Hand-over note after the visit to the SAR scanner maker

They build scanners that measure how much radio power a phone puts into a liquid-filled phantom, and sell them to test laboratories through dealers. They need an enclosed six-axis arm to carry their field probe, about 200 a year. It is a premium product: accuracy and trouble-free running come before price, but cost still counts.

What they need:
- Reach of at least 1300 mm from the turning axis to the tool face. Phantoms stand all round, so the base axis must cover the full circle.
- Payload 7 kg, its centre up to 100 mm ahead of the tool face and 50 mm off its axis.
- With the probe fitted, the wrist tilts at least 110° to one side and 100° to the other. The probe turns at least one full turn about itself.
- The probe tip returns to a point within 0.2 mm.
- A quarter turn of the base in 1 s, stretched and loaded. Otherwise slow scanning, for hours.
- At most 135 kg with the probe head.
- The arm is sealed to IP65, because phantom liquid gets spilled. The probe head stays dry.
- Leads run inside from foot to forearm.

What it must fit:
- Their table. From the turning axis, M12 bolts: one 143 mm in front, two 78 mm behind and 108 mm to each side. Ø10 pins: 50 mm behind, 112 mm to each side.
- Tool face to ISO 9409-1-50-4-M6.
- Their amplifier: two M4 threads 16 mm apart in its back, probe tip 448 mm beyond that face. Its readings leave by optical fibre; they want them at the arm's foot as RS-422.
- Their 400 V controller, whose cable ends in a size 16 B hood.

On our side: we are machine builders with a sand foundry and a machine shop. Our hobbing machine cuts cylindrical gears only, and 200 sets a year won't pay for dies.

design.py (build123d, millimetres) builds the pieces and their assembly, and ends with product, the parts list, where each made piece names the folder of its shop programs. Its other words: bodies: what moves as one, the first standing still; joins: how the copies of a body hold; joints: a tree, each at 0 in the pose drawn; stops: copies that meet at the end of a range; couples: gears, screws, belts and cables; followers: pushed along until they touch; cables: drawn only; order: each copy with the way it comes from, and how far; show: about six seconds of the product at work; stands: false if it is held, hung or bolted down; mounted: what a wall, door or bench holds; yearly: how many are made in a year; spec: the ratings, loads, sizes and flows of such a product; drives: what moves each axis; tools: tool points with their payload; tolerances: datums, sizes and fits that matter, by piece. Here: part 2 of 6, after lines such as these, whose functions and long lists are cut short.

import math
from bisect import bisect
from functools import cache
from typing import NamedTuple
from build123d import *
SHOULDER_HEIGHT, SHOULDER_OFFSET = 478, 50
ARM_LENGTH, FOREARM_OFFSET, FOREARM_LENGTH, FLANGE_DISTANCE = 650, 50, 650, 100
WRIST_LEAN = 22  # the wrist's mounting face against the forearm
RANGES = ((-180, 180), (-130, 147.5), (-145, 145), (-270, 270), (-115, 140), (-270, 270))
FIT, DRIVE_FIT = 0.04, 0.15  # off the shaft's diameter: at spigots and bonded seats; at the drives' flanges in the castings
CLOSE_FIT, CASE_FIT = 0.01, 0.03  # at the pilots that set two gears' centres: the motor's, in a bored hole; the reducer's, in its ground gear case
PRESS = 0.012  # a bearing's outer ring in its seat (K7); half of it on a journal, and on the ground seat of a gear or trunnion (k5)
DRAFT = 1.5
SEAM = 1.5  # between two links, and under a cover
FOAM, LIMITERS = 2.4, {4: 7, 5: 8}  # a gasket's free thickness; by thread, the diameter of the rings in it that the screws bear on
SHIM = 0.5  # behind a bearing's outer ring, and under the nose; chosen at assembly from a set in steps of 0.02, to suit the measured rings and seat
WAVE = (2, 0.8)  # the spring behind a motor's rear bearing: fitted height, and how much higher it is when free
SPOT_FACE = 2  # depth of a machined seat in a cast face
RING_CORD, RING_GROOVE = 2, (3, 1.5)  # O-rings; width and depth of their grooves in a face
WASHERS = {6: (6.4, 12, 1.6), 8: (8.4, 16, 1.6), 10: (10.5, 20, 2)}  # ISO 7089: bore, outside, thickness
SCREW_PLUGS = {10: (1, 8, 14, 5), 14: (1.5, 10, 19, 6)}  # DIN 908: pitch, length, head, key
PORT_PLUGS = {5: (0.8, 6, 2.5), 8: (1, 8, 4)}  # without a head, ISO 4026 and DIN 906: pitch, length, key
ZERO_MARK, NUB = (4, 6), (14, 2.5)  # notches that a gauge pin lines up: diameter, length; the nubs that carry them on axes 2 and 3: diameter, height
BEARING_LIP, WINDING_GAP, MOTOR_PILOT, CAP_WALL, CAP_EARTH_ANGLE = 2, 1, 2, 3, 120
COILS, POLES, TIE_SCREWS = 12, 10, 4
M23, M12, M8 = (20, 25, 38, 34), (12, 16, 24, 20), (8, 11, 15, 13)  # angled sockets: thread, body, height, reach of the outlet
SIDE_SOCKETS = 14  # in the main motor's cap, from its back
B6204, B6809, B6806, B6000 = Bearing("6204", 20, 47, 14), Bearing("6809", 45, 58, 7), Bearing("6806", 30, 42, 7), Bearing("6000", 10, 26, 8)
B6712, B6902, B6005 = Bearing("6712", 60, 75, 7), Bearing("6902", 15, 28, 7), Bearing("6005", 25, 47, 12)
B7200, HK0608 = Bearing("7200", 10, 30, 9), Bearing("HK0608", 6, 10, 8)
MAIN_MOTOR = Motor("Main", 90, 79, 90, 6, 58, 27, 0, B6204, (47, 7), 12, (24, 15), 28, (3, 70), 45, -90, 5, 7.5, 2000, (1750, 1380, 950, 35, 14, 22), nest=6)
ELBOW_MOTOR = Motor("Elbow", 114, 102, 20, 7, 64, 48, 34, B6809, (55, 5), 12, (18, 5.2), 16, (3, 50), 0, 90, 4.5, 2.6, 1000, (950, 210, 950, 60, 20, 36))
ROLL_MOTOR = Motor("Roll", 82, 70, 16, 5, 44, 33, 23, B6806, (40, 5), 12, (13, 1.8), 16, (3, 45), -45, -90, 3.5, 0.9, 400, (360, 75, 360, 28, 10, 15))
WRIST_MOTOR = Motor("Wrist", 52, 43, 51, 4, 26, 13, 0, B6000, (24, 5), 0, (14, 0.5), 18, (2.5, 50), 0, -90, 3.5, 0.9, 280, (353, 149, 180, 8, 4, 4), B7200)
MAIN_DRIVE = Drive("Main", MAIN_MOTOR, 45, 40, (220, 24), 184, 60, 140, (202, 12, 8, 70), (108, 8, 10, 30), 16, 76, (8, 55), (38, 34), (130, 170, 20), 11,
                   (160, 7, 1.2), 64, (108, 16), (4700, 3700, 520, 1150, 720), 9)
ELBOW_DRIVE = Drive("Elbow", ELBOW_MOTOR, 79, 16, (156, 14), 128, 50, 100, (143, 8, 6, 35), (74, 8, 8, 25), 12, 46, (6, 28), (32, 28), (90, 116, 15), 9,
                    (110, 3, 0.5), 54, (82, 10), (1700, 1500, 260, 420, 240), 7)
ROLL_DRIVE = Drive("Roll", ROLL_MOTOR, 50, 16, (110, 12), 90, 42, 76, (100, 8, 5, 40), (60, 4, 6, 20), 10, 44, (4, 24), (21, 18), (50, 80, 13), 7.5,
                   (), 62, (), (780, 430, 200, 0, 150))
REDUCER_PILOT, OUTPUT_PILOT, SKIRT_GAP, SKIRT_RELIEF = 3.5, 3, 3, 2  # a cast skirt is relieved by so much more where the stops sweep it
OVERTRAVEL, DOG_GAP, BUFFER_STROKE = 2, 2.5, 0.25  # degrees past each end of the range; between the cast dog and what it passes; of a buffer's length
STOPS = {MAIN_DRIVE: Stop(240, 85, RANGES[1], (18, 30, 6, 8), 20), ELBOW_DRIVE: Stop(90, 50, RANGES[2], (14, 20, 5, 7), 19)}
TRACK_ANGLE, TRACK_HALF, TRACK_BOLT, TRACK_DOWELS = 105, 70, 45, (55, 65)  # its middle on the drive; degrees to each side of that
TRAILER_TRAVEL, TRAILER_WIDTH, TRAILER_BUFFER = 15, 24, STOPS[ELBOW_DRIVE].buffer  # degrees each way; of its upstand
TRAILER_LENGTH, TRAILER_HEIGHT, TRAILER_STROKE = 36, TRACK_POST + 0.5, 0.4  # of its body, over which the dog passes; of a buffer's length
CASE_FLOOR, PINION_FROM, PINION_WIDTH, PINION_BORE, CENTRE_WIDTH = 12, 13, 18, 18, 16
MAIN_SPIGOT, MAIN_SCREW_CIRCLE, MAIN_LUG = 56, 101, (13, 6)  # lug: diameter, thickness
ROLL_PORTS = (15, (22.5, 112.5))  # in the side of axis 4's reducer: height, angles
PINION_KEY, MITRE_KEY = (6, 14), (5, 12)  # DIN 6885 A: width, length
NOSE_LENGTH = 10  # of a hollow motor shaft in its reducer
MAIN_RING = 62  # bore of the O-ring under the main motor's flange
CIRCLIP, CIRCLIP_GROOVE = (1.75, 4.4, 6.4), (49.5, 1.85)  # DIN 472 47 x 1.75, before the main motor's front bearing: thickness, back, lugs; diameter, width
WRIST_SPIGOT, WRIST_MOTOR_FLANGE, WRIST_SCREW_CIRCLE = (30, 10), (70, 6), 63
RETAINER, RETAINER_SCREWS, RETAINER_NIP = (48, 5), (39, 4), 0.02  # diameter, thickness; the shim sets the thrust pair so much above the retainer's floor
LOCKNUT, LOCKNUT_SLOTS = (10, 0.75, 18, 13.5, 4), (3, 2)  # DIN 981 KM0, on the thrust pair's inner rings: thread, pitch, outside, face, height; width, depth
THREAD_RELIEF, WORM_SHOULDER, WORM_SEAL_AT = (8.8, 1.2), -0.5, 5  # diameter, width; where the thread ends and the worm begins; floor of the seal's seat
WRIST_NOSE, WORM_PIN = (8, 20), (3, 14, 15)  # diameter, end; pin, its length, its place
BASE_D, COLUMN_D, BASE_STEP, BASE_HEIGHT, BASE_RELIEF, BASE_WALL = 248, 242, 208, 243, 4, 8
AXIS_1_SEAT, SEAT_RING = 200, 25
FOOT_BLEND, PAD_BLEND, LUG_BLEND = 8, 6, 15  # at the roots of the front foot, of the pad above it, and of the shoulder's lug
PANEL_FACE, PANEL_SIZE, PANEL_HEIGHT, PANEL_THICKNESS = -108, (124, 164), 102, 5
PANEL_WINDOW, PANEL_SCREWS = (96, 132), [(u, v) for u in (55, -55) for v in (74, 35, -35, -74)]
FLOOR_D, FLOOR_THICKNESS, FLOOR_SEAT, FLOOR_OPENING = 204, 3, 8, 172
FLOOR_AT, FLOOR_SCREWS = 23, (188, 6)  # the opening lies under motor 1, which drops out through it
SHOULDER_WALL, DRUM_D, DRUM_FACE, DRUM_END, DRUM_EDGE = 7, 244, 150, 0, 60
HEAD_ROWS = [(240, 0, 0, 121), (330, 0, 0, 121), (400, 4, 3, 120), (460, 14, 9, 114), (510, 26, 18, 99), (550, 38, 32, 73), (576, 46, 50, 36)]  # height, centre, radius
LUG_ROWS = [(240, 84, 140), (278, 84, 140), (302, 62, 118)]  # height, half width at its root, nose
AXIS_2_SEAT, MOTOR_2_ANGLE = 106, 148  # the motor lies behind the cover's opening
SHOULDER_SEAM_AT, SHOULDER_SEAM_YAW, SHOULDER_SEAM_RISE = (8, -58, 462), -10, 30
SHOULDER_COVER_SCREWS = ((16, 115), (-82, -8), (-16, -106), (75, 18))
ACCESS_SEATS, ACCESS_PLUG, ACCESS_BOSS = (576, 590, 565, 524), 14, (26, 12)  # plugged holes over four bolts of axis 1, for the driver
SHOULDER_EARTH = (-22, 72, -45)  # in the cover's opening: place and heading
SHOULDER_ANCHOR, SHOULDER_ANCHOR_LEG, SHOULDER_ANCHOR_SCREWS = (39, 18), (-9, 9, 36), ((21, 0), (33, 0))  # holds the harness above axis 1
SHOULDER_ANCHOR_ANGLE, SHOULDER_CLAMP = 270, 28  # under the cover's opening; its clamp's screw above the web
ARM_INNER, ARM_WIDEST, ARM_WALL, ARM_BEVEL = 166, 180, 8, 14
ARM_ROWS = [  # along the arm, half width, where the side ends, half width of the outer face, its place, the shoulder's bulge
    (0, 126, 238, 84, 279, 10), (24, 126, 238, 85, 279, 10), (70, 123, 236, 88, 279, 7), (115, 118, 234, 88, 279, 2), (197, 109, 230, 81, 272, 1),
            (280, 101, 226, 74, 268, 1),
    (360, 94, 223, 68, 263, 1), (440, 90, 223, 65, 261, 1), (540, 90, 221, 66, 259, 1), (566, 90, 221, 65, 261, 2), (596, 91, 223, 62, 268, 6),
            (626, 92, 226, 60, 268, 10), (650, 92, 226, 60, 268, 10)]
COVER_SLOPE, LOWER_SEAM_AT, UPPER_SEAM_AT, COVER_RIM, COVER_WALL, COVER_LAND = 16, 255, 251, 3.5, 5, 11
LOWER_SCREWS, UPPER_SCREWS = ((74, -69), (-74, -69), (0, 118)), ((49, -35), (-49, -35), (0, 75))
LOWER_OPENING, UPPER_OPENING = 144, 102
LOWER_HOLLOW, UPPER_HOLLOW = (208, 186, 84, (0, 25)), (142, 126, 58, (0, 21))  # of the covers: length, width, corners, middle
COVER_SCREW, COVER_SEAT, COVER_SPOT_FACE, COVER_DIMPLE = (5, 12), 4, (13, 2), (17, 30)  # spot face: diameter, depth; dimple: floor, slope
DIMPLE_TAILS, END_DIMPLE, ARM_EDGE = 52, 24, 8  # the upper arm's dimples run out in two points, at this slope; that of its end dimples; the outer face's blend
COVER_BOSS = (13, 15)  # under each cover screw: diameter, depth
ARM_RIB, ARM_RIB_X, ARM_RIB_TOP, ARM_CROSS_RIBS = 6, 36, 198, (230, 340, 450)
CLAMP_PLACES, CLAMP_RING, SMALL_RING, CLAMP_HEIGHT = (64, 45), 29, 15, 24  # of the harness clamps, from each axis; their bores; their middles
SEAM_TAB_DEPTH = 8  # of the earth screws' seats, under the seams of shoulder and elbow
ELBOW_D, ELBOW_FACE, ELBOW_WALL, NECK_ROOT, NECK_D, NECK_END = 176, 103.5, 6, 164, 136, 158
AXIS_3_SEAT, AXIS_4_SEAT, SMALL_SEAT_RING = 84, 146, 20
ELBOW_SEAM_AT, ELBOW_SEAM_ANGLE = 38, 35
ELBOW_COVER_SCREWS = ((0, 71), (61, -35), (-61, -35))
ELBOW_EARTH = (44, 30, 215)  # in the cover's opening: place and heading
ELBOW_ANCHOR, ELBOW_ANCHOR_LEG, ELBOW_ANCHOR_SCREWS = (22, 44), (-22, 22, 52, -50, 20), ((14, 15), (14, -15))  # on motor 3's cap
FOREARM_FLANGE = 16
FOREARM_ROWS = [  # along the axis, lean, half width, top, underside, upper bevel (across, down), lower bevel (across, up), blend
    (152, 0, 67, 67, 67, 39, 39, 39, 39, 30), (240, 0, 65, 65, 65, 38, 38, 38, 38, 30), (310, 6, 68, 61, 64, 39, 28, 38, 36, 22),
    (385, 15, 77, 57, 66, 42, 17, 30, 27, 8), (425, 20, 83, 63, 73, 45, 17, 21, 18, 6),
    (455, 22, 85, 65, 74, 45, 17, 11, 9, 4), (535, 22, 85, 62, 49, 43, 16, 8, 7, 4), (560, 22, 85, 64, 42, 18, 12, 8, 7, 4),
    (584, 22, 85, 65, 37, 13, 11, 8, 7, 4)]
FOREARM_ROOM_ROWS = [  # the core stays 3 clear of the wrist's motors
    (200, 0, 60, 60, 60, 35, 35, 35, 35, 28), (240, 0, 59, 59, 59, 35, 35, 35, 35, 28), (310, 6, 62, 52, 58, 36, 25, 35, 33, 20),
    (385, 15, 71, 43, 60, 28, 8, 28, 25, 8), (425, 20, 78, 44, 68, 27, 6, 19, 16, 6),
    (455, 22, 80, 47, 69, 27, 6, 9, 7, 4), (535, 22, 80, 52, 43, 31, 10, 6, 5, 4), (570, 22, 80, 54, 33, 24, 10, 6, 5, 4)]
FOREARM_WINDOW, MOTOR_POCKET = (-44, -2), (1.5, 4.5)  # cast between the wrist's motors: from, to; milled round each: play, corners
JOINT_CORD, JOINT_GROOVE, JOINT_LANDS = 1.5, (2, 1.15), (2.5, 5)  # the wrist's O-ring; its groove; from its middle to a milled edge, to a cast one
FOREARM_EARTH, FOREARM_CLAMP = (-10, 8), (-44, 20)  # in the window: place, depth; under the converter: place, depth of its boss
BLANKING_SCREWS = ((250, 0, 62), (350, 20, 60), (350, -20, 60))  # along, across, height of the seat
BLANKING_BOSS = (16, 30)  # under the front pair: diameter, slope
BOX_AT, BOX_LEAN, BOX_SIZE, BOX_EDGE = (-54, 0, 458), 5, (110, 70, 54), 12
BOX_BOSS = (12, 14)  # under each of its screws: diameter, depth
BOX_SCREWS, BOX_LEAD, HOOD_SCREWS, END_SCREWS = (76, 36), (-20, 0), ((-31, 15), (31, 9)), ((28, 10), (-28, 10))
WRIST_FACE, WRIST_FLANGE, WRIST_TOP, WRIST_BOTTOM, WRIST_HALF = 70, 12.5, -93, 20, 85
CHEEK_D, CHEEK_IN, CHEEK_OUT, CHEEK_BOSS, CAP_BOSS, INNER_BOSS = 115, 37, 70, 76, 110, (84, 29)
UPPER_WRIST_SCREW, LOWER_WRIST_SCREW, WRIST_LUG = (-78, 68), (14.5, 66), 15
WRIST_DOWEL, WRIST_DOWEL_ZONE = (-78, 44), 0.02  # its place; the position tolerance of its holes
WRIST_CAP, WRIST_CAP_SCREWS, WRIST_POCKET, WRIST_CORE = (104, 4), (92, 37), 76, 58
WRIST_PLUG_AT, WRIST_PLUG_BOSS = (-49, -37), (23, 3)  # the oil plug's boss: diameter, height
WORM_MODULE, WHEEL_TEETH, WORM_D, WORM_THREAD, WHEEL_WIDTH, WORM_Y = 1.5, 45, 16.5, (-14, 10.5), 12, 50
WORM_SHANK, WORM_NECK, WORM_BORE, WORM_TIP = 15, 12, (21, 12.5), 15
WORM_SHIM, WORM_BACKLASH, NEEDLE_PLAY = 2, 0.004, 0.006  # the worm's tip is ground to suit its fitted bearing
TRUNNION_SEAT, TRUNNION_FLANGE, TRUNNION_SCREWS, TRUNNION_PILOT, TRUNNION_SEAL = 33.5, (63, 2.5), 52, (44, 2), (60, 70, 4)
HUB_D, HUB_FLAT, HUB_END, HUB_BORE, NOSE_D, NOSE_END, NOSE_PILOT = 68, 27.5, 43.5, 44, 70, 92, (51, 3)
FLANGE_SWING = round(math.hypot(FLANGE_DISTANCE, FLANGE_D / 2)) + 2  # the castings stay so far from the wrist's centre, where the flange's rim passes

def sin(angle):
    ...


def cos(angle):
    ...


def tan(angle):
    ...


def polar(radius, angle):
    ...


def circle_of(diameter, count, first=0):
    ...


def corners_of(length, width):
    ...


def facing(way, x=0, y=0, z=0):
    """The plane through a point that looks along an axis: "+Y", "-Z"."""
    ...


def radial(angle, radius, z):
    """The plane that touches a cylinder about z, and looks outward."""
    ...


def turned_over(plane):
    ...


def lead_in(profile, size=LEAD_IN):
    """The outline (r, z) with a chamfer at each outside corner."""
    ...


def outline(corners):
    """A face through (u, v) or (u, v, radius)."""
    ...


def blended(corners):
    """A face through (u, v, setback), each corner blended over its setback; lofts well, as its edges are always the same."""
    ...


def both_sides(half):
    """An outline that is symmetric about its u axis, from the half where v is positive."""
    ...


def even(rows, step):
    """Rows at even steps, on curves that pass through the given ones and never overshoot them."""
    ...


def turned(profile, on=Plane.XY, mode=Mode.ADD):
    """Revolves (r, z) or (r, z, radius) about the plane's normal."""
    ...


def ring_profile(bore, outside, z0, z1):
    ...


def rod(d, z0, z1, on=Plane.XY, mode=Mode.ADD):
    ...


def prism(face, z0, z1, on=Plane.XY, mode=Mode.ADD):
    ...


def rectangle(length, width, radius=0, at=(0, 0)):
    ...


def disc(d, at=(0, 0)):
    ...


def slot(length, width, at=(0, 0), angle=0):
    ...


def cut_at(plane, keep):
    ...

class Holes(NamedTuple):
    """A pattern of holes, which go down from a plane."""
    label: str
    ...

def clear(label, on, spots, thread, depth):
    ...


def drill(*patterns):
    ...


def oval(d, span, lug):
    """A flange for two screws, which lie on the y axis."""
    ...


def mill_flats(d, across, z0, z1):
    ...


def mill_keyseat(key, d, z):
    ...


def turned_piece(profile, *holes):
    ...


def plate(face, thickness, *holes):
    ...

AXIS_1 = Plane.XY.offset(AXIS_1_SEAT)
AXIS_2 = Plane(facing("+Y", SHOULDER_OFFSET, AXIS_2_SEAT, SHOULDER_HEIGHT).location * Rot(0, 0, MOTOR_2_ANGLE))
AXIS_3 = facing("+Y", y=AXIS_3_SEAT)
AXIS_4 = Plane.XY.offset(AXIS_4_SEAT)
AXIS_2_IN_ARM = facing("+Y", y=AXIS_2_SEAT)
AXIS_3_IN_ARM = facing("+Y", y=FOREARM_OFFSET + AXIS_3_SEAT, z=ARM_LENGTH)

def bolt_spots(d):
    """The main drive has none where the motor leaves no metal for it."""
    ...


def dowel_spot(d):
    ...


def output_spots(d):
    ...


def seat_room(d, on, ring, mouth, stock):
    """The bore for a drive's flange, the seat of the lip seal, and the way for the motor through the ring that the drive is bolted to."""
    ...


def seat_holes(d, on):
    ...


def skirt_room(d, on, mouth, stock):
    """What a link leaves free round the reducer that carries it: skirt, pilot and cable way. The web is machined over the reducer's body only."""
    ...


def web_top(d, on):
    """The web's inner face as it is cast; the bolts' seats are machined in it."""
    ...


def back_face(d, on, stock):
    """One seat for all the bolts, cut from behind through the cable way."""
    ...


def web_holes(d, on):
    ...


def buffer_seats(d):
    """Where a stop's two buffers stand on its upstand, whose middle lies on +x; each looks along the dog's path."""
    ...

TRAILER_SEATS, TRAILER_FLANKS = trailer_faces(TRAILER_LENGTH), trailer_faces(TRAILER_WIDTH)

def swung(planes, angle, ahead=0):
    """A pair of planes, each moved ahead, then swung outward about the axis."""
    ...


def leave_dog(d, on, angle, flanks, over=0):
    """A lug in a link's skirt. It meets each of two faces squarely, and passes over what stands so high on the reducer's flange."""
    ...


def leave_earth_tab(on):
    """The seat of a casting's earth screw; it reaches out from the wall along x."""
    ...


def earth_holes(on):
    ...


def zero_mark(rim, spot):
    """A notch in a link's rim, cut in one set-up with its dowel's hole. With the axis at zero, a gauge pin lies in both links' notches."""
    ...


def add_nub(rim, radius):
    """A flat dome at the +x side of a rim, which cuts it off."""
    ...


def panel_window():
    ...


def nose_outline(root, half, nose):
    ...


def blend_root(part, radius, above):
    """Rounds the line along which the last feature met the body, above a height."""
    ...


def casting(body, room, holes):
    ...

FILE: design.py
# ================================================================ covers and gaskets
def section_of(skin, seam):
    """The skin's outline on a seam, in the seam's coordinates."""
    return Face(seam.to_local_coords(split(skin, seam, Keep.TOP, mode=Mode.PRIVATE)).faces().filter_by(Plane.XY).sort_by(Axis.Z)[0].outer_wire())


def cover_screws(seam, spots):
    return [Holes("cover", seam, spots, COVER_SCREW[0], COVER_SCREW[1] - COVER_SEAT, "tapped")]


def leave_bosses(on, spots, d, depth):
    """Metal that keeps tapped holes blind."""
    for spot in spots:
        turned([(0, -depth), (d / 2, -depth, 3), (d / 2, 12), (0, 12)], Plane(on.location * Pos(*spot)), Mode.SUBTRACT)


def cover_holes(spots):
    return [Holes("spot faces", Plane.XY.offset(COVER_SEAT + COVER_SPOT_FACE[1]), spots, *COVER_SPOT_FACE, "flat"),
            clear("cover screws", Plane.XY.offset(COVER_SEAT), spots, COVER_SCREW[0], COVER_SEAT)]


def dimple_outline(r, tail):
    """A circle that runs out in two points on the x axis, so far from its middle."""
    x, y = r * r / tail, r * math.sqrt(1 - (r / tail) ** 2)
    half = [Edge.make_line((tail, 0), (x, y)), Edge.make_three_point_arc((x, y), (0, r), (-x, y)), Edge.make_line((-x, y), (-tail, 0))]
    return Face(Wire([*half, *(Rot(0, 0, 180) * edge for edge in half)]))


def cut_dimples(spots, wall=0):
    """The cast hollow round each screw's head."""
    (across, slope), floor, height = COVER_DIMPLE, COVER_SEAT + COVER_SPOT_FACE[1], 60
    r, tail, rows = across / 2 + wall, across / 2 + 1 + 2 * wall, [*([(-10, 0)] if wall else []), (floor, 0), (floor + height, height)]
    for x, y in spots:
        if spots in (LOWER_SCREWS, UPPER_SCREWS):
            turn, side = (math.copysign(32, x), slope) if x else (0, END_DIMPLE)
            loft([Pos(x, y, z) * Rot(0, 0, turn) * dimple_outline(r + h * tan(side), tail + h * tan(DIMPLE_TAILS)) for z, h in rows], ruled=True, mode=Mode.SUBTRACT)
        else:
            turned([(0, rows[0][0]), *((r + h * tan(slope), z) for z, h in rows), (0, floor + height)], facing("+Z", x, y), Mode.SUBTRACT)


def cover_body(skin, seam, rim, spots, stock=0):
    """What a seam cuts off a link's skin, raised on a rim. The sealing face is z = 0."""
    with BuildPart() as part:
        add(Pos(0, 0, rim) * seam.to_local_coords(split(skin, seam, Keep.TOP, mode=Mode.PRIVATE)))
        if rim + stock:
            extrude(part.faces().filter_by(Plane.XY).sort_by(Axis.Z)[0], rim + stock, dir=(0, 0, -1))
        cut_dimples(spots)
    return part.part


def cover_room(inside, seam, rim, spots, opening=None):
    with BuildPart() as part:
        add(Pos(0, 0, rim) * seam.to_local_coords(inside))
        cut_at(Plane.XY.offset(-8), Keep.TOP)
        if opening:
            prism(opening, -10, 100, mode=Mode.INTERSECT)
        cut_dimples(spots, COVER_WALL)
    return part.part


def cover(body, room, spots):
    return casting(body, room, {"dome": cover_holes(spots)})


def gasket(outside, opening, spots, thread=COVER_SCREW[0]):
    return plate(outside - opening, FOAM, Holes("limiters", Plane.XY.offset(FOAM), spots, LIMITERS[thread] - 0.4, FOAM))


def make_connector_gasket():
    return gasket(rectangle(*PANEL_SIZE, 5), panel_window(), PANEL_SCREWS, 4)


def make_floor_gasket():
    return gasket(disc(FLOOR_D), disc(FLOOR_OPENING), circle_of(*FLOOR_SCREWS, 30), 4)


# ================================================================ shoulder
SHOULDER_SEAM = Plane(Pos(SHOULDER_SEAM_AT) * Rot(0, 0, SHOULDER_SEAM_YAW) * Rot(90 - SHOULDER_SEAM_RISE, 0, 0))
SHOULDER_FOOT, SHOULDER_FLOOR = BASE_HEIGHT + SEAM, web_top(MAIN_DRIVE, AXIS_1).origin.Z
DRUM = facing("+Y", SHOULDER_OFFSET, 0, SHOULDER_HEIGHT)
EARTH_2 = Plane(SHOULDER_SEAM.location * Pos(*SHOULDER_EARTH[:2], -SEAM_TAB_DEPTH) * Rot(0, 0, SHOULDER_EARTH[2]))
ACCESS = [facing("+Z", *spot, z) for spot, z in zip(output_spots(MAIN_DRIVE), ACCESS_SEATS)]  # the other bolts lie under the cover's opening


def plug_holes(label, seat, thread, above, depth):
    pitch, _, head, _ = SCREW_PLUGS[thread]
    return [Holes(f"seat of the {label}", seat.offset(above), [(0, 0)], head + 1, above, "flat"), Holes(label, seat, [(0, 0)], thread, depth, "tapped through", pitch)]


ANCHOR_SEAT = web_top(MAIN_DRIVE, AXIS_1).offset(-SPOT_FACE).location * Rot(0, 0, SHOULDER_ANCHOR_ANGLE) * Pos(CLAMP_HEIGHT, 0)
ANCHOR_THREADS = Holes("harness anchor", turned_over(Plane(ANCHOR_SEAT).offset(-MAIN_DRIVE.web)), SHOULDER_ANCHOR_SCREWS, 5, MAIN_DRIVE.web, "tapped through")
SHOULDER_HOLES = {"foot": [*web_holes(MAIN_DRIVE, AXIS_1), ANCHOR_THREADS, zero_mark(facing("-Z", z=SHOULDER_FOOT), (0, COLUMN_D / 2))],
                  "drum": [*seat_holes(MAIN_DRIVE, AXIS_2), zero_mark(DRUM.offset(DRUM_FACE), (DRUM_D / 2 + NUB[1], 0))],
                  "seam": [*cover_screws(SHOULDER_SEAM, SHOULDER_COVER_SCREWS), *earth_holes(EARTH_2)],
                  "roof": [h for seat in ACCESS for h in plug_holes("access plug", seat, ACCESS_PLUG, 24, ACCESS_BOSS[1])]}


@cache
def shoulder_skin(wall=0):
    """A column that bends over into the drum of axis 2."""
    with BuildPart() as part:
        loft([Plane((x, y, z - wall * (y / HEAD_ROWS[-1][2]) / 2), x_dir=(0, 1, 0), z_dir=(0, 0, 1)).location * disc(2 * (r - wall))
              for z, x, y, r in even(HEAD_ROWS, 21)])
        turned([(0, DRUM_END + wall), (DRUM_D / 2 - 2 - wall, DRUM_END + wall, DRUM_EDGE - wall), (DRUM_D / 2 - wall, DRUM_FACE + 5), (0, DRUM_FACE + 5)], DRUM)
    return part.part


@cache
def shoulder_opening():
    return section_of(shoulder_skin(SHOULDER_WALL + COVER_LAND), SHOULDER_SEAM)


@cache
def shoulder_body(stock=0):
    with BuildPart() as part:
        add(shoulder_skin())
        loft([Pos(0, 0, z) * nose_outline(80, *row) for z, *row in LUG_ROWS], ruled=True)
        blend_root(part, LUG_BLEND, SHOULDER_FOOT)
        add_nub(DRUM.offset(DRUM_FACE), DRUM_D / 2)
        cut_at(Plane.XY.offset(SHOULDER_FOOT - stock), Keep.TOP)
        cut_at(DRUM.offset(DRUM_FACE + stock), Keep.BOTTOM)
        cut_at(SHOULDER_SEAM.offset(stock), Keep.BOTTOM)
    return part.part


@cache
def shoulder_room(stock=0):
    with BuildPart() as part:
        add(shoulder_skin(SHOULDER_WALL))
        cut_at(Plane.XY.offset(SHOULDER_FLOOR), Keep.TOP)
        cut_at(SHOULDER_SEAM.offset(-COVER_LAND), Keep.BOTTOM)
        rod(DRUM_D - 6, -SEAT_RING, 80, AXIS_2, Mode.SUBTRACT)
        prism(shoulder_opening(), -COVER_LAND - 2, 10, SHOULDER_SEAM)
        leave_bosses(SHOULDER_SEAM, SHOULDER_COVER_SCREWS, *COVER_BOSS)
        leave_earth_tab(EARTH_2)
        for seat in ACCESS:
            leave_bosses(seat.offset(12), [(0, 0)], ACCESS_BOSS[0], ACCESS_BOSS[1] + 12)
        for spot in output_spots(MAIN_DRIVE)[len(ACCESS)::3]:  # two notches in the opening's edge let the driver pass
            rod(ACCESS_PLUG - 1, SHOULDER_HEIGHT - 20, ACCESS_SEATS[0], facing("+Z", *spot))
        seat_room(MAIN_DRIVE, AXIS_2, SEAT_RING, DRUM_FACE - AXIS_2_SEAT, stock)
        skirt_room(MAIN_DRIVE, AXIS_1, SHOULDER_FOOT - AXIS_1_SEAT, stock)
        leave_dog(MAIN_DRIVE, AXIS_1, TRACK_ANGLE + 180, swung(TRAILER_FLANKS, OVERTRAVEL - TRAILER_TRAVEL), TRAILER_HEIGHT)
        back_face(MAIN_DRIVE, AXIS_1, stock)
    return part.part


def make_shoulder():
    return casting(shoulder_body(), shoulder_room(), SHOULDER_HOLES)


def shoulder_cover_shapes(stock=0):
    seam = SHOULDER_SEAM.offset(SEAM)
    return cover_body(shoulder_skin(), seam, 0, SHOULDER_COVER_SCREWS, stock), cover_room(shoulder_skin(SHOULDER_WALL), seam, 0, SHOULDER_COVER_SCREWS)


def make_shoulder_cover():
    return cover(*shoulder_cover_shapes(), SHOULDER_COVER_SCREWS)


def make_shoulder_gasket():
    return gasket(section_of(shoulder_skin(), SHOULDER_SEAM), shoulder_opening(), SHOULDER_COVER_SCREWS)


# ================================================================ upper arm
LOWER_SEAM = Plane((0, LOWER_SEAM_AT, 0), x_dir=(1, 0, 0), z_dir=(0, cos(COVER_SLOPE), -sin(COVER_SLOPE)))
UPPER_SEAM = Plane((0, UPPER_SEAM_AT, ARM_LENGTH), x_dir=(-1, 0, 0), z_dir=(0, cos(COVER_SLOPE), sin(COVER_SLOPE)))
ARM_DOGS = (MOTOR_2_ANGLE + STOPS[MAIN_DRIVE].angle + 180 - sum(RANGES[1]) / 2, STOPS[ELBOW_DRIVE].angle + 180)
ARM_ENDS = ((MAIN_DRIVE, AXIS_2_IN_ARM, DRUM_D, DRUM_FACE + SEAM, LOWER_SEAM, LOWER_OPENING),
            (ELBOW_DRIVE, AXIS_3_IN_ARM, ELBOW_D, FOREARM_OFFSET + ELBOW_FACE + SEAM, UPPER_SEAM, UPPER_OPENING))
CLAMP_SEATS = [web_top(d, on).location * Rot(0, 0, angle) * Pos(place, 0) for (d, on, *_), angle, place in zip(ARM_ENDS, (-90, 90), CLAMP_PLACES)]
EARTH_3 = Plane(CLAMP_SEATS[0] * Pos(-2 * CLAMP_PLACES[0], 0, SPOT_FACE))
ARM_RIMS = [(turned_over(facing("+Y", y=mouth, z=on.origin.Z)), hub / 2) for _, on, hub, mouth, *_ in ARM_ENDS]
ARM_HOLES = {"hubs": [*(h for d, on, *_ in ARM_ENDS for h in web_holes(d, on)), *(zero_mark(rim, (radius + NUB[1], 0)) for rim, radius in ARM_RIMS)],
             "webs": [*(Holes("bolts' seats", web_top(d, on), output_spots(d), WASHERS[d.output_bolts[2]][1] + 1, SPOT_FACE, "flat") for d, on, *_ in ARM_ENDS),
                      *(Holes("harness clamp", Plane(seat), [(0, 0)], 4, 8.5, "tapped") for seat in CLAMP_SEATS), *earth_holes(EARTH_3)],
             "lower seam": cover_screws(LOWER_SEAM, LOWER_SCREWS), "upper seam": cover_screws(UPPER_SEAM, UPPER_SCREWS)}


def arm_corners(half, knee, face, top, bulge, wall):
    """Half of the beam's section (y, x): inner bevel, side, curved shoulder, outer face."""
    half, face, top = half - wall, face - wall / 2, top - wall
    side = half - (knee - ARM_WIDEST) * tan(DRAFT)
    run = math.hypot(side - face, top - knee)
    middle = ((knee + top) / 2 + bulge * (side - face) / run, (side + face) / 2 + bulge * (top - knee) / run, 30)
    return [(ARM_INNER + wall, half - ARM_BEVEL, 3), (ARM_WIDEST + wall / 2, half, 0), (knee, side, 2), middle, (top, face, ARM_EDGE)]


@cache
def arm_skin(wall=0):
    across = lambda z: Plane((0, 0, z), x_dir=(0, 1, 0), z_dir=(0, 0, -1)).location
    with BuildPart() as part:
        loft([across(z) * blended(both_sides(arm_corners(*row, wall))) for z, *row in even(ARM_ROWS, 10)])
        for (z, *row), way in ((ARM_ROWS[0], 1), (ARM_ROWS[-1], -1)):
            half = arm_corners(*row, wall)
            revolve(across(z) * blended([(half[0][0], 0, 0), *half, (half[-1][0], 0, 0)]), Axis((0, 0, z), (0, way, 0)), 180)
    return part.part


@cache
def arm_body(stock=0):
    with BuildPart() as part:
        add(arm_skin())
        for rim, radius in ARM_RIMS:
            add_nub(rim, radius)
            prism(rectangle(40, 40, at=(radius, 0)), stock, 20, rim, Mode.SUBTRACT)
        for _, on, hub, mouth, seam, _ in ARM_ENDS:
            cut_at(seam.offset(stock), Keep.BOTTOM)
            flare = (ARM_WIDEST - mouth) * tan(DRAFT)
            turned([(0, mouth - stock), (hub / 2 - stock * tan(DRAFT), mouth - stock), (hub / 2 + flare, ARM_WIDEST), (hub / 2 - 8, ARM_WIDEST + 4),
                    (0, ARM_WIDEST + 4)], facing("+Y", z=on.origin.Z))
    return part.part


@cache
def arm_room(stock=0):
    with BuildPart() as part:
        add(arm_skin(ARM_WALL))
        prism(rectangle(300, 600), -40, ARM_LENGTH + 12, mode=Mode.INTERSECT)
        for d, on, _, mouth, seam, opening in ARM_ENDS:
            cut_at(seam.offset(-COVER_LAND), Keep.BOTTOM)
            rod(d.flange[0] + 2 * (SKIRT_GAP + ARM_WALL + 2), 0, d.face + d.web + SPOT_FACE, on, Mode.SUBTRACT)
        leave_bosses(LOWER_SEAM, LOWER_SCREWS, *COVER_BOSS)
        leave_bosses(UPPER_SEAM, UPPER_SCREWS, *COVER_BOSS)
        for side in (1, -1):
            prism(rectangle(ARM_RIB, 2 * (ARM_RIB_TOP - ARM_INNER), 2.5, at=(side * ARM_RIB_X, ARM_INNER)), 100, ARM_LENGTH - 70, mode=Mode.SUBTRACT)
        for z in ARM_CROSS_RIBS:
            prism(rectangle(2 * (ARM_RIB_TOP - 4 - ARM_INNER), ARM_RIB, 2.5, at=(ARM_INNER, z)), -130, 130, Plane.YZ, Mode.SUBTRACT)
        for (d, on, _, mouth, seam, opening), angle in zip(ARM_ENDS, ARM_DOGS):
            rod(opening, 0, 72, web_top(d, on))
            skirt_room(d, on, mouth - on.origin.Y, stock)
            (low, high), length = STOPS[d].ends, STOPS[d].buffer[1]  # the dog fills the angle that range, overtravel and stop leave over
            leave_dog(d, on, angle, swung(buffer_seats(d), (high - low) / 2 + OVERTRAVEL - 180, length))
        leave_earth_tab(EARTH_3)
    return part.part


def make_upper_arm():
    return casting(arm_body(), arm_room(), ARM_HOLES)


def arm_cover_shapes(seam, spots, hollow, stock=0):
    return cover_body(arm_skin(), seam, COVER_RIM, spots, stock), cover_room(arm_skin(COVER_WALL), seam, COVER_RIM, spots, rectangle(*hollow))


def make_lower_cover():
    return cover(*arm_cover_shapes(LOWER_SEAM, LOWER_SCREWS, LOWER_HOLLOW), LOWER_SCREWS)


def make_upper_cover():
    return cover(*arm_cover_shapes(UPPER_SEAM, UPPER_SCREWS, UPPER_HOLLOW), UPPER_SCREWS)


def make_lower_gasket():
    return gasket(section_of(arm_skin(), LOWER_SEAM), disc(LOWER_OPENING + 6), LOWER_SCREWS)


def make_upper_gasket():
    return gasket(section_of(arm_skin(), UPPER_SEAM), disc(UPPER_OPENING + 2), UPPER_SCREWS)


# ================================================================ elbow
ELBOW_SEAM = Plane(Rot(90 + ELBOW_SEAM_ANGLE, 0, 0) * Pos(0, 0, ELBOW_SEAM_AT))
ELBOW_RIM, NECK_RIM = facing("+Y", y=ELBOW_FACE), Plane.XY.offset(NECK_END)
EARTH_4 = Plane(ELBOW_SEAM.location * Pos(*ELBOW_EARTH[:2], -SEAM_TAB_DEPTH) * Rot(0, 0, ELBOW_EARTH[2]))
ELBOW_HOLES = {"barrel": [*seat_holes(ELBOW_DRIVE, AXIS_3), zero_mark(ELBOW_RIM, (ELBOW_D / 2 + NUB[1], 0))],
               "neck": [*seat_holes(ROLL_DRIVE, AXIS_4), zero_mark(NECK_RIM, (0, -NECK_D / 2))],
               "seam": [*cover_screws(ELBOW_SEAM, ELBOW_COVER_SCREWS), *earth_holes(EARTH_4)]}

@cache
def elbow_skin(wall=0):
    """A barrel with a domed end, and the forearm's neck."""
    radius = ELBOW_D / 2 - wall
    with BuildPart() as part:
        turned([(0, -radius), (radius, -radius, radius - 4), (radius, ELBOW_FACE + 5), (0, ELBOW_FACE + 5)], facing("+Y").rotated((0, 90, 0)))
        barrel = part.edges()
        taper = (NECK_ROOT - NECK_D) / 2 / NECK_END
        turned([(0, 0), (NECK_ROOT / 2 - wall, 0), (NECK_D / 2 - 5 * taper - wall, NECK_END + 5), (0, NECK_END + 5)])
        fillet([e for e in part.edges() - barrel if e.geom_type == GeomType.BSPLINE], 14 + wall)
    return part.part


@cache
def elbow_opening():
    return section_of(elbow_skin(ELBOW_WALL + COVER_LAND), ELBOW_SEAM)


@cache
def elbow_body(stock=0):
    with BuildPart() as part:
        add(elbow_skin())
        add_nub(ELBOW_RIM, ELBOW_D / 2)
        for end in (ELBOW_RIM, NECK_RIM, ELBOW_SEAM):
            cut_at(end.offset(stock), Keep.BOTTOM)
    return part.part


@cache
def elbow_room(stock=0):
    with BuildPart() as part:
        add(elbow_skin(ELBOW_WALL))
        cut_at(ELBOW_SEAM.offset(-COVER_LAND), Keep.BOTTOM)
        rod(ELBOW_D, -SMALL_SEAT_RING, 50, AXIS_3, Mode.SUBTRACT)
        cut_at(AXIS_4.offset(-SMALL_SEAT_RING), Keep.BOTTOM)
        prism(elbow_opening(), -COVER_LAND - 2, 10, ELBOW_SEAM)
        leave_bosses(ELBOW_SEAM, ELBOW_COVER_SCREWS, *COVER_BOSS)
        leave_earth_tab(EARTH_4)
        seat_room(ELBOW_DRIVE, AXIS_3, SMALL_SEAT_RING, ELBOW_FACE - AXIS_3_SEAT, stock)
        seat_room(ROLL_DRIVE, AXIS_4, SMALL_SEAT_RING, NECK_END - AXIS_4_SEAT, stock)
    return part.part


def make_elbow():
    return casting(elbow_body(), elbow_room(), ELBOW_HOLES)


def elbow_cover_shapes(stock=0):
    seam = ELBOW_SEAM.offset(SEAM)
    return cover_body(elbow_skin(), seam, 0, ELBOW_COVER_SCREWS, stock), cover_room(elbow_skin(ELBOW_WALL), seam, 0, ELBOW_COVER_SCREWS)


def make_elbow_cover():
    return cover(*elbow_cover_shapes(), ELBOW_COVER_SCREWS)


def make_elbow_gasket():
    return gasket(section_of(elbow_skin(), ELBOW_SEAM), elbow_opening(), ELBOW_COVER_SCREWS)


# ================================================================ forearm
WRIST = Pos(0, 0, FOREARM_LENGTH) * Rot(0, -WRIST_LEAN, 0)
FOREARM_END = Plane(WRIST * Pos(0, 0, -WRIST_FACE))
BOX_PAD = Plane(Pos(BOX_AT) * Rot(0, -BOX_LEAN - 90, 0))
FOREARM_FOOT = NECK_END + SEAM
WORM_LEAD, WHEEL_PITCH = math.pi * WORM_MODULE, WORM_MODULE * WHEEL_TEETH / 2
WORM_X, WORM_SEAT = -WHEEL_PITCH - WORM_D / 2, -WRIST_FACE - WORM_SHIM
WRIST_MOTORS = {side: Pos(WORM_X, side * WORM_Y) * Rot(0, 0, 135 + 45 * side) for side in (1, -1)}  # each turns its flange's cut corner to the hand's swing
WRIST_MOTOR_SPOTS = circle_of(WRIST_SCREW_CIRCLE, 4, 45)[1:]
ROLL_ACCESS = radial(-90, NECK_D / 2 - 2, AXIS_4_SEAT + ROLL_DRIVE.mount + ROLL_PORTS[0])  # axis 4 brings this hole over each oil port of its reducer
BLANKING_SEATS = [Plane((-height, y, z), x_dir=BOX_PAD.x_dir, z_dir=BOX_PAD.z_dir) for z, y, height in BLANKING_SCREWS]
EARTH_5 = Plane(FOREARM_END.location * Pos(FOREARM_EARTH[0], 0, -FOREARM_EARTH[1]) * Rot(0, 0, 180))
CLAMP_SCREW_SEAT = Plane(BOX_PAD.location * Pos(FOREARM_CLAMP[0], 0, -5))
FOREARM_HOLES = {"foot": [*web_holes(ROLL_DRIVE, AXIS_4), zero_mark(facing("-Z", z=FOREARM_FOOT), (0, NECK_D / 2))],
                 "end": [Holes("upper wrist screws", FOREARM_END, both_sides([UPPER_WRIST_SCREW]), 5, 9, "tapped"),
                         clear("lower wrist screws", FOREARM_END, both_sides([LOWER_WRIST_SCREW]), 5, WRIST_LUG),
                         Holes("dowels", FOREARM_END, both_sides([WRIST_DOWEL]), 5, 6, "reamed"), *earth_holes(EARTH_5)],
                 "pad": [Holes("converter", BOX_PAD, corners_of(*BOX_SCREWS), 4, 7.5, "tapped"), Holes("user line", BOX_PAD, [BOX_LEAD], 12, 14),
                         Holes("screw head", CLAMP_SCREW_SEAT.offset(5), [(0, 0)], 8, 5, "flat"),
                         clear("harness clamp", CLAMP_SCREW_SEAT, [(0, 0)], 4, FOREARM_CLAMP[1] - 5)],
                 "top": [h for seat in BLANKING_SEATS for h in (Holes("spot face", seat.offset(8), [(0, 0)], 14, 8, "flat"),
                                                                Holes("tool mounting", seat, [(0, 0)], 6, 10, "tapped"))],
                 "side": [Holes("way to the oil ports", ROLL_ACCESS.offset(1), [(0, 0)], 8, 10, "tapped through", PORT_PLUGS[8][0])]}


def wrist_flange_corners(play=0, radius=0):
    """A wrist motor's flange: a square with one corner cut off."""
    half = WRIST_MOTOR.outside / 2 + 0.3 + play
    return [(x, y, radius) for x, y in ((half, half * tan(22.5)), (half * tan(22.5), half), *corners_of(2 * half, 2 * half)[1:])]


def motor_pockets(stock=0):
    return [at * outline(wrist_flange_corners(MOTOR_POCKET[0] - stock, MOTOR_POCKET[1])) for at in WRIST_MOTORS.values()]


def joint_line():
    """The middle of the O-ring's groove: round both pockets and the window, inside the screws, and 4.9 or more from the room for the hand's swing."""
    (back, front), (milled, cast) = FOREARM_WINDOW, JOINT_LANDS
    (half, cut, _), tip = wrist_flange_corners(MOTOR_POCKET[0] + milled)[0], back - cast
    corners = [(front + cast, WORM_Y + half), (WORM_X - half, WORM_Y + half), (WORM_X - half, WORM_Y - cut), (tip, WORM_Y - cut - (tip - WORM_X + half))]
    return outline([(x, y, MOTOR_POCKET[1] + milled) for x, y in both_sides(corners)]).outer_wire()


def make_joint_ring():
    """Bought: a round O-ring, laid into the groove's shape."""
    path = joint_line()
    with BuildPart() as part:
        sweep(Plane(path @ 0, z_dir=path % 0).location * disc(JOINT_CORD), path)
    return part.part


def forearm_section(z, lean, half, top, bottom, top_y, top_x, low_y, low_x, blend):
    """Round at the elbow, a bevelled box at the wrist. Top and underside rise to the parting, for draft."""
    crown = lambda y: min(y * tan(DRAFT), 1.5)
    corners = [(bottom + crown(half - low_y) / 2, 0, 0), (bottom - crown(half - low_y) / 2, half - low_y, blend), (bottom - low_x, half, blend),
               (top_x - top, half, blend), (crown(half - top_y) / 2 - top, half - top_y, blend), (-top - crown(half - top_y) / 2, 0, 0)]
    return Pos(0, 0, z) * Rot(0, -lean, 0) * blended(both_sides(corners))


def hand_clearance(on):
    """Room for the hand's nose at both ends of its swing, and for the flange's rim on its way there."""
    for angle, length in ((WRIST_LEAN - RANGES[4][1], FLANGE_SWING), (WRIST_LEAN - RANGES[4][0], 120)):
        turned([(0, 30), (NOSE_D / 2 + 1.5, 30), (NOSE_D / 2 + 1.5, length, 3), (0, length)], Plane(on * Rot(0, angle, 0)), Mode.SUBTRACT)


@cache
def forearm_body(stock=0):
    length, width, _ = BOX_SIZE
    with BuildPart() as part:
        loft([forearm_section(*row) for row in even(FOREARM_ROWS, 8)])
        loft([BOX_PAD.location * Pos(20, 0, z) * rectangle(length - 38 + grow, width + 2 + grow, 4) for z, grow in ((0, 0), (-14, 14))])
        for seat in BLANKING_SEATS[1:]:
            r, slope = BLANKING_BOSS[0] / 2 - 1.5, BLANKING_BOSS[1]
            turned([(0, -8), (r + 8 * tan(slope), -8), (r - stock * tan(slope), stock), (0, stock)], seat)
        prism(rectangle(24, 2 * WRIST_HALF - 6, 5, at=(WRIST_BOTTOM - 12, 0)), -WRIST_LUG, 6, FOREARM_END)
        cut_at(Plane.XY.offset(FOREARM_FOOT - stock), Keep.TOP)
        cut_at(FOREARM_END.offset(stock), Keep.BOTTOM)
        hand_clearance(WRIST)
        flat = outline([(length / 2 + 4, 0), (length / 2 + 4, 30), (-length / 2 - 4 - 30 / tan(30), 30), (-length / 2 - 4, 0)])
        prism(flat, -width / 2 - 25, width / 2 + 25, Plane(BOX_PAD.location * Plane.XZ.location), Mode.SUBTRACT)
    return part.part


@cache
def forearm_room(stock=0):
    with BuildPart() as part:
        loft([forearm_section(*row) for row in even(FOREARM_ROOM_ROWS, 20)])
        cut_at(web_top(ROLL_DRIVE, AXIS_4), Keep.TOP)
        cut_at(FOREARM_END.offset(-FOREARM_FLANGE), Keep.BOTTOM)
        for seat in BLANKING_SEATS:
            turned([(0, -16), (9, -16, 3), (10, 8), (0, 8)], seat, Mode.SUBTRACT)
        leave_bosses(BOX_PAD, corners_of(*BOX_SCREWS), *BOX_BOSS)
        back, front = FOREARM_WINDOW
        for opening in (rectangle(front - back, 2 * WORM_Y, 6, ((back + front) / 2, 0)), *motor_pockets(stock)):
            prism(opening, -FOREARM_FLANGE - 2, 10, FOREARM_END)
        leave_bosses(BOX_PAD, [(FOREARM_CLAMP[0], 0)], 18, FOREARM_CLAMP[1])
        leave_earth_tab(EARTH_5)
        skirt_room(ROLL_DRIVE, AXIS_4, FOREARM_FOOT - AXIS_4_SEAT, stock)
        back_face(ROLL_DRIVE, AXIS_4, stock)
    return part.part


def make_forearm():
    (width, depth), line = JOINT_GROOVE, joint_line()
    with BuildPart() as part:
        add(casting(forearm_body(), forearm_room(), FOREARM_HOLES))
        prism(Face(line.offset_2d(width / 2), [line.offset_2d(-width / 2)]), -depth, 1, FOREARM_END, Mode.SUBTRACT)
    return part.part


# ================================================================ wrist housing
WRIST_BACK = facing("-Z", z=-WRIST_FACE)
WORM_SPOTS = both_sides([(WORM_X, WORM_Y)])
MOTOR_SPOTS = [tuple((at * Pos(*spot)).position)[:2] for at in WRIST_MOTORS.values() for spot in WRIST_MOTOR_SPOTS]
CHEEKS = {side: facing(way, y=side * CHEEK_BOSS) for side, way in ((1, "+Y"), (-1, "-Y"))}
OIL_SEATS = {side: Plane(on.location * Pos(WRIST_PLUG_AT[0], -side * WRIST_PLUG_AT[1], CHEEK_OUT - CHEEK_BOSS)) for side, on in CHEEKS.items()}
CHEEK_MARK = Plane.XY.offset(CHEEK_D / 2), slot(20, ZERO_MARK[0], (0, -CHEEK_IN - 2), 90), 3  # guides a gauge pin into the nose, when that is square to the wrist
WRIST_HOLES = {"back": [Holes("motor spigots", WRIST_BACK, WORM_SPOTS, *WRIST_SPIGOT, "flat"),
                        Holes("worms", WRIST_BACK, WORM_SPOTS, WORM_BORE[0], WRIST_FACE + WORM_BORE[1], "flat"),
                        Holes("worm bearings", WRIST_BACK.offset(-WRIST_FACE - WORM_BORE[1]), WORM_SPOTS, HK0608.outside, WORM_TIP + HK0608.width - WORM_BORE[1],
                              "reamed"),
                        Holes("motors", WRIST_BACK, MOTOR_SPOTS, 3, 9, "tapped"),
                        clear("upper screws", WRIST_BACK, both_sides([UPPER_WRIST_SCREW]), 5, WRIST_FLANGE + 1),
                        Holes("lower screws", WRIST_BACK, both_sides([LOWER_WRIST_SCREW]), 5, 11.5, "tapped"),
                        Holes("dowels", WRIST_BACK, both_sides([WRIST_DOWEL]), 5, 7, "reamed")],
               "front": [Holes("screw recesses", Plane.XY, both_sides([UPPER_WRIST_SCREW]), 13, WRIST_FACE - WRIST_FLANGE, "flat")],
               **{name: [Holes("cap", on, circle_of(WRIST_CAP_SCREWS[0], 2, -side * WRIST_CAP_SCREWS[1]), 3, 7, "tapped"),
                         Holes("plug seat", OIL_SEATS[side].offset(6), [(0, 0)], 17, 6, "flat"), Holes("oil plug", OIL_SEATS[side], [(0, 0)], 10, 10, "tapped", 1)]
                  for name, (side, on) in zip(("near", "far"), CHEEKS.items())}}
WRIST_BORES = [(WRIST_POCKET, TRUNNION_SEAT + B6712.width + 1), (B6712.seat, TRUNNION_SEAT - SHIM), (TRUNNION_SEAL[1], INNER_BOSS[1] - 2)]  # diameter, down to y


@cache
def wrist_body(stock=0):
    radius, back, front = CHEEK_D / 2, -WRIST_FACE - stock, WRIST_FLANGE - WRIST_FACE
    corner, crown = Vector(WRIST_TOP + 3, front), WRIST_HALF * tan(DRAFT) / 2
    touch = math.degrees(math.atan2(corner.Y, corner.X) - math.acos(radius / corner.length))
    with BuildPart() as part:
        cheek = Face(Wire([Edge.make_line(polar(radius, touch), corner), Edge.make_line(corner, (corner.X, back - 10)),
                           Edge.make_line((corner.X, back - 10), (0, back - 10)), Edge.make_line((0, back - 10), polar(radius, -60)),
                           Edge.make_three_point_arc(polar(radius, -60), (0, radius), polar(radius, touch))]))
        extrude(Plane.XZ.location * cheek, CHEEK_OUT, dir=(0, 1, 0), taper=1)
        fillet(part.faces().sort_by(Axis.Y)[-1].edges(), 3)
        turned([(0, -12), (CAP_BOSS / 2, -12), (CAP_BOSS / 2 - 0.6, stock), (0, stock)], CHEEKS[1])
        across, height = WRIST_PLUG_BOSS
        turned([(0, -1), (across / 2 + 2, -1), (across / 2, height, 1.5), (0, height)], OIL_SEATS[1])
        mirror(about=Plane.XZ)
        cut_at(WRIST_BACK.offset(stock), Keep.BOTTOM)
        prism(outline(both_sides([(WRIST_BOTTOM + crown, 0), (WRIST_BOTTOM - crown, WRIST_HALF, 7), (WRIST_TOP + crown, WRIST_HALF, 16),
                                  (WRIST_TOP - crown, 0)])), back, front)
        prism(rectangle(300, 2 * CHEEK_IN), front, 100, mode=Mode.SUBTRACT)
        hand_clearance(Location())
        for side, on in CHEEKS.items():
            turned([(0, INNER_BOSS[1] - CHEEK_BOSS), (INNER_BOSS[0] / 2, INNER_BOSS[1] - CHEEK_BOSS, 2), (INNER_BOSS[0] / 2, CHEEK_IN - CHEEK_BOSS),
                    (0, CHEEK_IN - CHEEK_BOSS)], on)
    return part.part


@cache
def wrist_room(stock=0):
    with BuildPart() as part:
        rod(WRIST_CORE, -CHEEK_BOSS - 10, CHEEK_BOSS + 10, facing("+Y"))  # cored small, so that the worms' bores are drilled in solid metal
        if not stock:
            for on in CHEEKS.values():
                for d, floor in WRIST_BORES:
                    rod(d, floor - CHEEK_BOSS, 10, on)
                turned([(0, -1), (WRIST_POCKET / 2, -1), (WRIST_POCKET / 2 + 2, 1), (0, 1)], on)  # a lead-in for the cap's O-ring
    return part.part


def make_wrist_housing():
    on, groove, depth = CHEEK_MARK
    with BuildPart() as part:
        add(casting(wrist_body(), wrist_room(), WRIST_HOLES))
        prism(groove, -depth, 1, on, Mode.SUBTRACT)
        for spot in WORM_SPOTS:  # a lead-in for the motor's O-ring
            turned([(0, -1), (WRIST_SPIGOT[0] / 2, -1), (WRIST_SPIGOT[0] / 2 + 1, 0), (0, 0)], Plane(WRIST_BACK.location * Pos(*spot)), Mode.SUBTRACT)
    return part.part


# ================================================================ motors
def motor_drive(m):
    return next((d for d in (ELBOW_DRIVE, ROLL_DRIVE) if d.motor is m), None)


RETAINER_FLOOR = Plane.XY.offset(-RETAINER[1] - RETAINER_NIP)
CIRCLIP_AT = MAIN_MOTOR.shoulder + B6204.width


def tie_spots(m, turn=0):
    return circle_of((m.outside + m.stator) / 2, TIE_SCREWS, 45 + turn)


def housing_profile(m):
    """The bearing's seat is H6, a sliding fit. The solid motors' front rings are held both ways: by lip and shim behind, by circlip or retainer in front."""
    b, d, outside, stator = m.thrust or m.bearing, motor_drive(m), m.outside / 2, m.stator / 2
    if d:
        front = [(d.body / 2, m.face), (d.body / 2, d.mount), ((d.flange[0] - DRIVE_FIT) / 2, d.mount), ((d.flange[0] - DRIVE_FIT) / 2, 0)]
    else:
        across, thick = WRIST_MOTOR_FLANGE if m.thrust else (MAIN_SCREW_CIRCLE + MAIN_LUG[0] + 2, MAIN_LUG[1])
        front = [*([] if m.thrust else [((MAIN_SPIGOT - CLOSE_FIT) / 2, m.face), ((MAIN_SPIGOT - CLOSE_FIT) / 2, 0)]), (across / 2, 0), (across / 2, -thick)]
    if not m.bore:
        lip, floor = m.wall + BEARING_LIP, RETAINER_FLOOR.origin.Z
        mouth = [(b.outside / 2, floor), (RETAINER[0] / 2, floor), (RETAINER[0] / 2, 0)] if m.thrust else [(b.outside / 2, m.face)]
        bore = [(b.shoulder / 2, m.wall), (b.shoulder / 2, lip), (b.outside / 2, lip), *mouth]
    else:
        lip, way = m.wall + b.width, min(b.shoulder, m.seal[0] - 3) / 2
        bore = [(b.outside / 2, m.wall), (b.outside / 2, lip), (way, lip), (way, lip + BEARING_LIP), (m.seal[0] / 2, lip + BEARING_LIP), (m.seal[0] / 2, m.face)]
    return lead_in([*front, (outside, front[-1][1]), (outside, m.housing_end), (stator, m.housing_end), (stator, m.stack_front), (stator - 1, m.stack_front),
                    (stator - 1, m.wall), *bore], 0.4)


def housing_holes(m):
    """Those in the front, and those in the back."""
    d = motor_drive(m)
    if d:
        front = [clear("drive bolts", Plane.XY.offset(d.mount), bolt_spots(d), d.bolts[2], d.mount),
                 Holes("dowel", Plane.XY.offset(d.mount), dowel_spot(d), d.dowel[0], d.mount, "reamed through")]
    elif m is MAIN_MOTOR:
        front = [clear("mounting", Plane.XY, circle_of(MAIN_SCREW_CIRCLE, 2, 90), 5, MAIN_LUG[1])]
    else:
        front = [clear("mounting", Plane.XY, WRIST_MOTOR_SPOTS, 3, WRIST_MOTOR_FLANGE[1]),
                 Holes("retainer", RETAINER_FLOOR, circle_of(*RETAINER_SCREWS), 3, 8, "tapped")]
    return front, [Holes("tie screws", facing("-Z", z=m.housing_end), tie_spots(m, m.pack), m.tie[0], m.tie[1] - m.housing_end + m.cap_end + 1, "tapped")]


def flange_outline(m):
    return oval(m.outside + 0.6, MAIN_SCREW_CIRCLE, MAIN_LUG[0]) if m is MAIN_MOTOR else outline(wrist_flange_corners())


def motor_housing(m):
    with BuildPart() as part:
        turned(housing_profile(m))
        if not m.bore:
            prism(flange_outline(m), m.cap_end, m.face + 1, mode=Mode.INTERSECT)
        if m is MAIN_MOTOR:
            middle, (width, depth) = MAIN_RING + RING_CORD, RING_GROOVE
            turned(ring_profile(middle - width, middle + width, -depth, 0), mode=Mode.SUBTRACT)
            rod(CIRCLIP_GROOVE[0], CIRCLIP_AT, CIRCLIP_AT + CIRCLIP_GROOVE[1], mode=Mode.SUBTRACT)
        for patterns in housing_holes(m):
            drill(*patterns)
    return part.part


def shield_profile(m):
    """The rear bearing floats in it, on a wave spring."""
    b, pilot, back = m.bearing, (m.stator - FIT) / 2, m.shield_end - MOTOR_PILOT
    floor, boss = m.rear_shoulder - b.width - WAVE[0], m.rotor / 2 - WINDING_GAP
    nest = [(boss, m.rear_shoulder), (boss, m.shield_front)] if m.nest else []
    return lead_in([(b.outside / 2, m.rear_shoulder), *nest, (pilot, m.shield_front), (pilot, m.housing_end), (m.outside / 2, m.housing_end),
                    (m.outside / 2, m.shield_end), (pilot, m.shield_end), (pilot, back), (b.shoulder / 2 - 0.5, back), (b.shoulder / 2 - 0.5, floor),
                    (b.outside / 2, floor)], 0.3)


def shield_holes(m):
    rim = m.housing_end - m.shield_end
    return [clear("tie screws", Plane.XY.offset(m.housing_end), tie_spots(m), m.tie[0], rim),
            Holes("leads", Plane.XY.offset(m.shield_front), [(m.lead_radius, 0)], m.lead_hole, rim + 2 * MOTOR_PILOT)]


def cap_profile(m):
    way = m.bore / 2
    return lead_in([(m.stator / 2, m.brake_end), (m.outside / 2, m.brake_end), (m.outside / 2, m.cap_end), (way, m.cap_end), (way, m.cap_end + CAP_WALL),
                    (m.stator / 2, m.cap_end + CAP_WALL)], 0.3)


def socket_sizes(m):
    return M23 if m is MAIN_MOTOR else M12, M8


def socket_seats(m):
    """Of the power and the encoder socket: on the main motor's side, and on the others' backs."""
    if m is MAIN_MOTOR:
        return [radial(angle, m.outside / 2 - SPOT_FACE, m.cap_end + SIDE_SOCKETS) for angle in (0, m.apart)]
    return [facing("-Z", *polar(radius, angle), m.cap_end) for radius, angle in ((m.stator / 2 - 8, 0), (m.lead_radius - 2, m.apart))]


def cap_earth(m):
    """The seat of the earth screw inside a cap; its x points to the power socket."""
    spot, socket = Vector(*polar(m.stator / 2 - 8, CAP_EARTH_ANGLE)), socket_seats(m)[0].origin
    return Plane((spot.X, spot.Y, m.cap_end + CAP_WALL), x_dir=(socket.X - spot.X, socket.Y - spot.Y, 0), z_dir=(0, 0, 1))


def socket_holes(m, k):
    seat, (thread, body, *_) = socket_seats(m)[k], socket_sizes(m)[k]
    if m is MAIN_MOTOR:
        return [Holes("spot face", seat.offset(SPOT_FACE), [(0, 0)], body + 1, SPOT_FACE, "flat"), Holes("socket", seat, [(0, 0)], thread, 6, "tapped through", 1)]
    return [Holes("socket", seat, [(0, 0)], thread, CAP_WALL, "tapped through", 1)]


def cap_holes(m):
    back = facing("-Z", z=m.cap_end)
    anchor = [clear("harness anchor", back, [(-CLAMP_HEIGHT - x, y) for x, y in ELBOW_ANCHOR_SCREWS], 4, CAP_WALL)] if m is ELBOW_MOTOR else []
    return [clear("tie screws", back, tie_spots(m), m.tie[0], m.cap), *anchor,
            Holes("earth screw", turned_over(cap_earth(m).offset(-CAP_WALL)), [(0, 0)], 3, CAP_WALL, "tapped through"), *socket_holes(m, 0), *socket_holes(m, 1)]


def shaft_end(m):
    if m is MAIN_MOTOR:
        return PINION_FROM + PINION_WIDTH - 0.5
    return WRIST_NOSE[1] if m is WRIST_MOTOR else m.face + NOSE_LENGTH


def shaft_nose(m):
    """Its diameter, and its shoulder. The pinion's and the worm's seats are ground with the journals."""
    noses = {MAIN_MOTOR: (PINION_BORE + PRESS / 2, PINION_FROM), WRIST_MOTOR: (WRIST_NOSE[0] - FIT / 2, WORM_SHOULDER)}
    return noses.get(m, (m.drive_d - FIT, m.face + 0.2))


def shaft_profile(m):
    journal, seat, collar, rear = m.bearing.journal / 2, (m.seat - FIT) / 2, m.seat / 2 + 1.5, m.brake_end - 7.5
    (nose, step), brake_from, brake_to = shaft_nose(m), m.shield_end + 1, m.brake_end + 1
    if m.thrust:
        thread, relief, nut, end = LOCKNUT[0] / 2, THREAD_RELIEF[0] / 2, -RETAINER[1], -RETAINER[1] - THREAD_RELIEF[1]
        front = [(thread, step), (thread, nut), (relief, nut), (relief, end), (journal, end), (journal, m.shoulder), (collar, m.shoulder)]
    else:
        front = [(journal, step), (journal, m.shoulder), (seat, m.shoulder), (seat, m.stack_front + 2), (collar, m.stack_front + 2)]
    return lead_in([(m.bore / 2, shaft_end(m)), (nose / 2, shaft_end(m)), (nose / 2, step), *front,
                    (collar, m.stack_front), (seat, m.stack_front), (seat, m.rear_shoulder), (journal, m.rear_shoulder), (journal, brake_from),
                    ((m.drive_d - FIT) / 2, brake_from), ((m.drive_d - FIT) / 2, brake_to),
                    ((m.encoder_seat - FIT) / 2, brake_to), ((m.encoder_seat - FIT) / 2, rear), (m.bore / 2, rear)], 0.3)


def shaft_flats(m):
    """From and to: under the brake's hub, and in the reducer's input."""
    return [(m.brake_end, m.shield_end - MOTOR_PILOT), *([(m.face + 0.2, shaft_end(m))] if m.bore else [])]


PINION_KEY_AT = PINION_FROM + PINION_WIDTH / 2


def shaft_holes(m):
    if m is MAIN_MOTOR:
        return [Holes("pinion screw", Plane.XY.offset(shaft_end(m)), [(0, 0)], 5, 11, "tapped")]
    return [Holes("cross pin", facing("+X", WRIST_NOSE[0] / 2, 0, WORM_PIN[2]), [(0, 0)], WORM_PIN[0], WRIST_NOSE[0],
                  "reamed through")] if m is WRIST_MOTOR else []


def motor_shaft(m):
    with BuildPart() as part:
        turned(shaft_profile(m))
        for z0, z1 in shaft_flats(m):
            mill_flats(m.drive_d, m.flats - FIT, z0, z1)
        if m is MAIN_MOTOR:
            mill_keyseat(PINION_KEY, PINION_BORE, PINION_KEY_AT)
        drill(*shaft_holes(m))
    return part.part


def make_main_motor_housing():
    return motor_housing(MAIN_MOTOR)


def make_main_motor_shield():
    return turned_piece(shield_profile(MAIN_MOTOR), *shield_holes(MAIN_MOTOR))


def make_main_motor_cap():
    return turned_piece(cap_profile(MAIN_MOTOR), *cap_holes(MAIN_MOTOR))


def make_main_motor_shaft():
    return motor_shaft(MAIN_MOTOR)


def make_elbow_motor_housing():
    return motor_housing(ELBOW_MOTOR)


def make_elbow_motor_shield():
    return turned_piece(shield_profile(ELBOW_MOTOR), *shield_holes(ELBOW_MOTOR))


def make_elbow_motor_cap():
    return turned_piece(cap_profile(ELBOW_MOTOR), *cap_holes(ELBOW_MOTOR))


def make_elbow_motor_shaft():
    return motor_shaft(ELBOW_MOTOR)


def make_roll_motor_housing():
    return motor_housing(ROLL_MOTOR)


def make_roll_motor_shield():
    return turned_piece(shield_profile(ROLL_MOTOR), *shield_holes(ROLL_MOTOR))


def make_roll_motor_cap():
    return turned_piece(cap_profile(ROLL_MOTOR), *cap_holes(ROLL_MOTOR))


def make_roll_motor_shaft():
    return motor_shaft(ROLL_MOTOR)


def make_wrist_motor_housing():
    return motor_housing(WRIST_MOTOR)


def make_wrist_motor_shield():
    return turned_piece(shield_profile(WRIST_MOTOR), *shield_holes(WRIST_MOTOR))


def make_wrist_motor_cap():
    return turned_piece(cap_profile(WRIST_MOTOR), *cap_holes(WRIST_MOTOR))


def make_wrist_motor_shaft():
    return motor_shaft(WRIST_MOTOR)


RETAINER_HOLES = [Holes("screw heads", Plane.XY, circle_of(*RETAINER_SCREWS), 6.2, 2, "flat"),
                  clear("screws", Plane.XY.offset(-2), circle_of(*RETAINER_SCREWS), 3, RETAINER[1] - 2)]
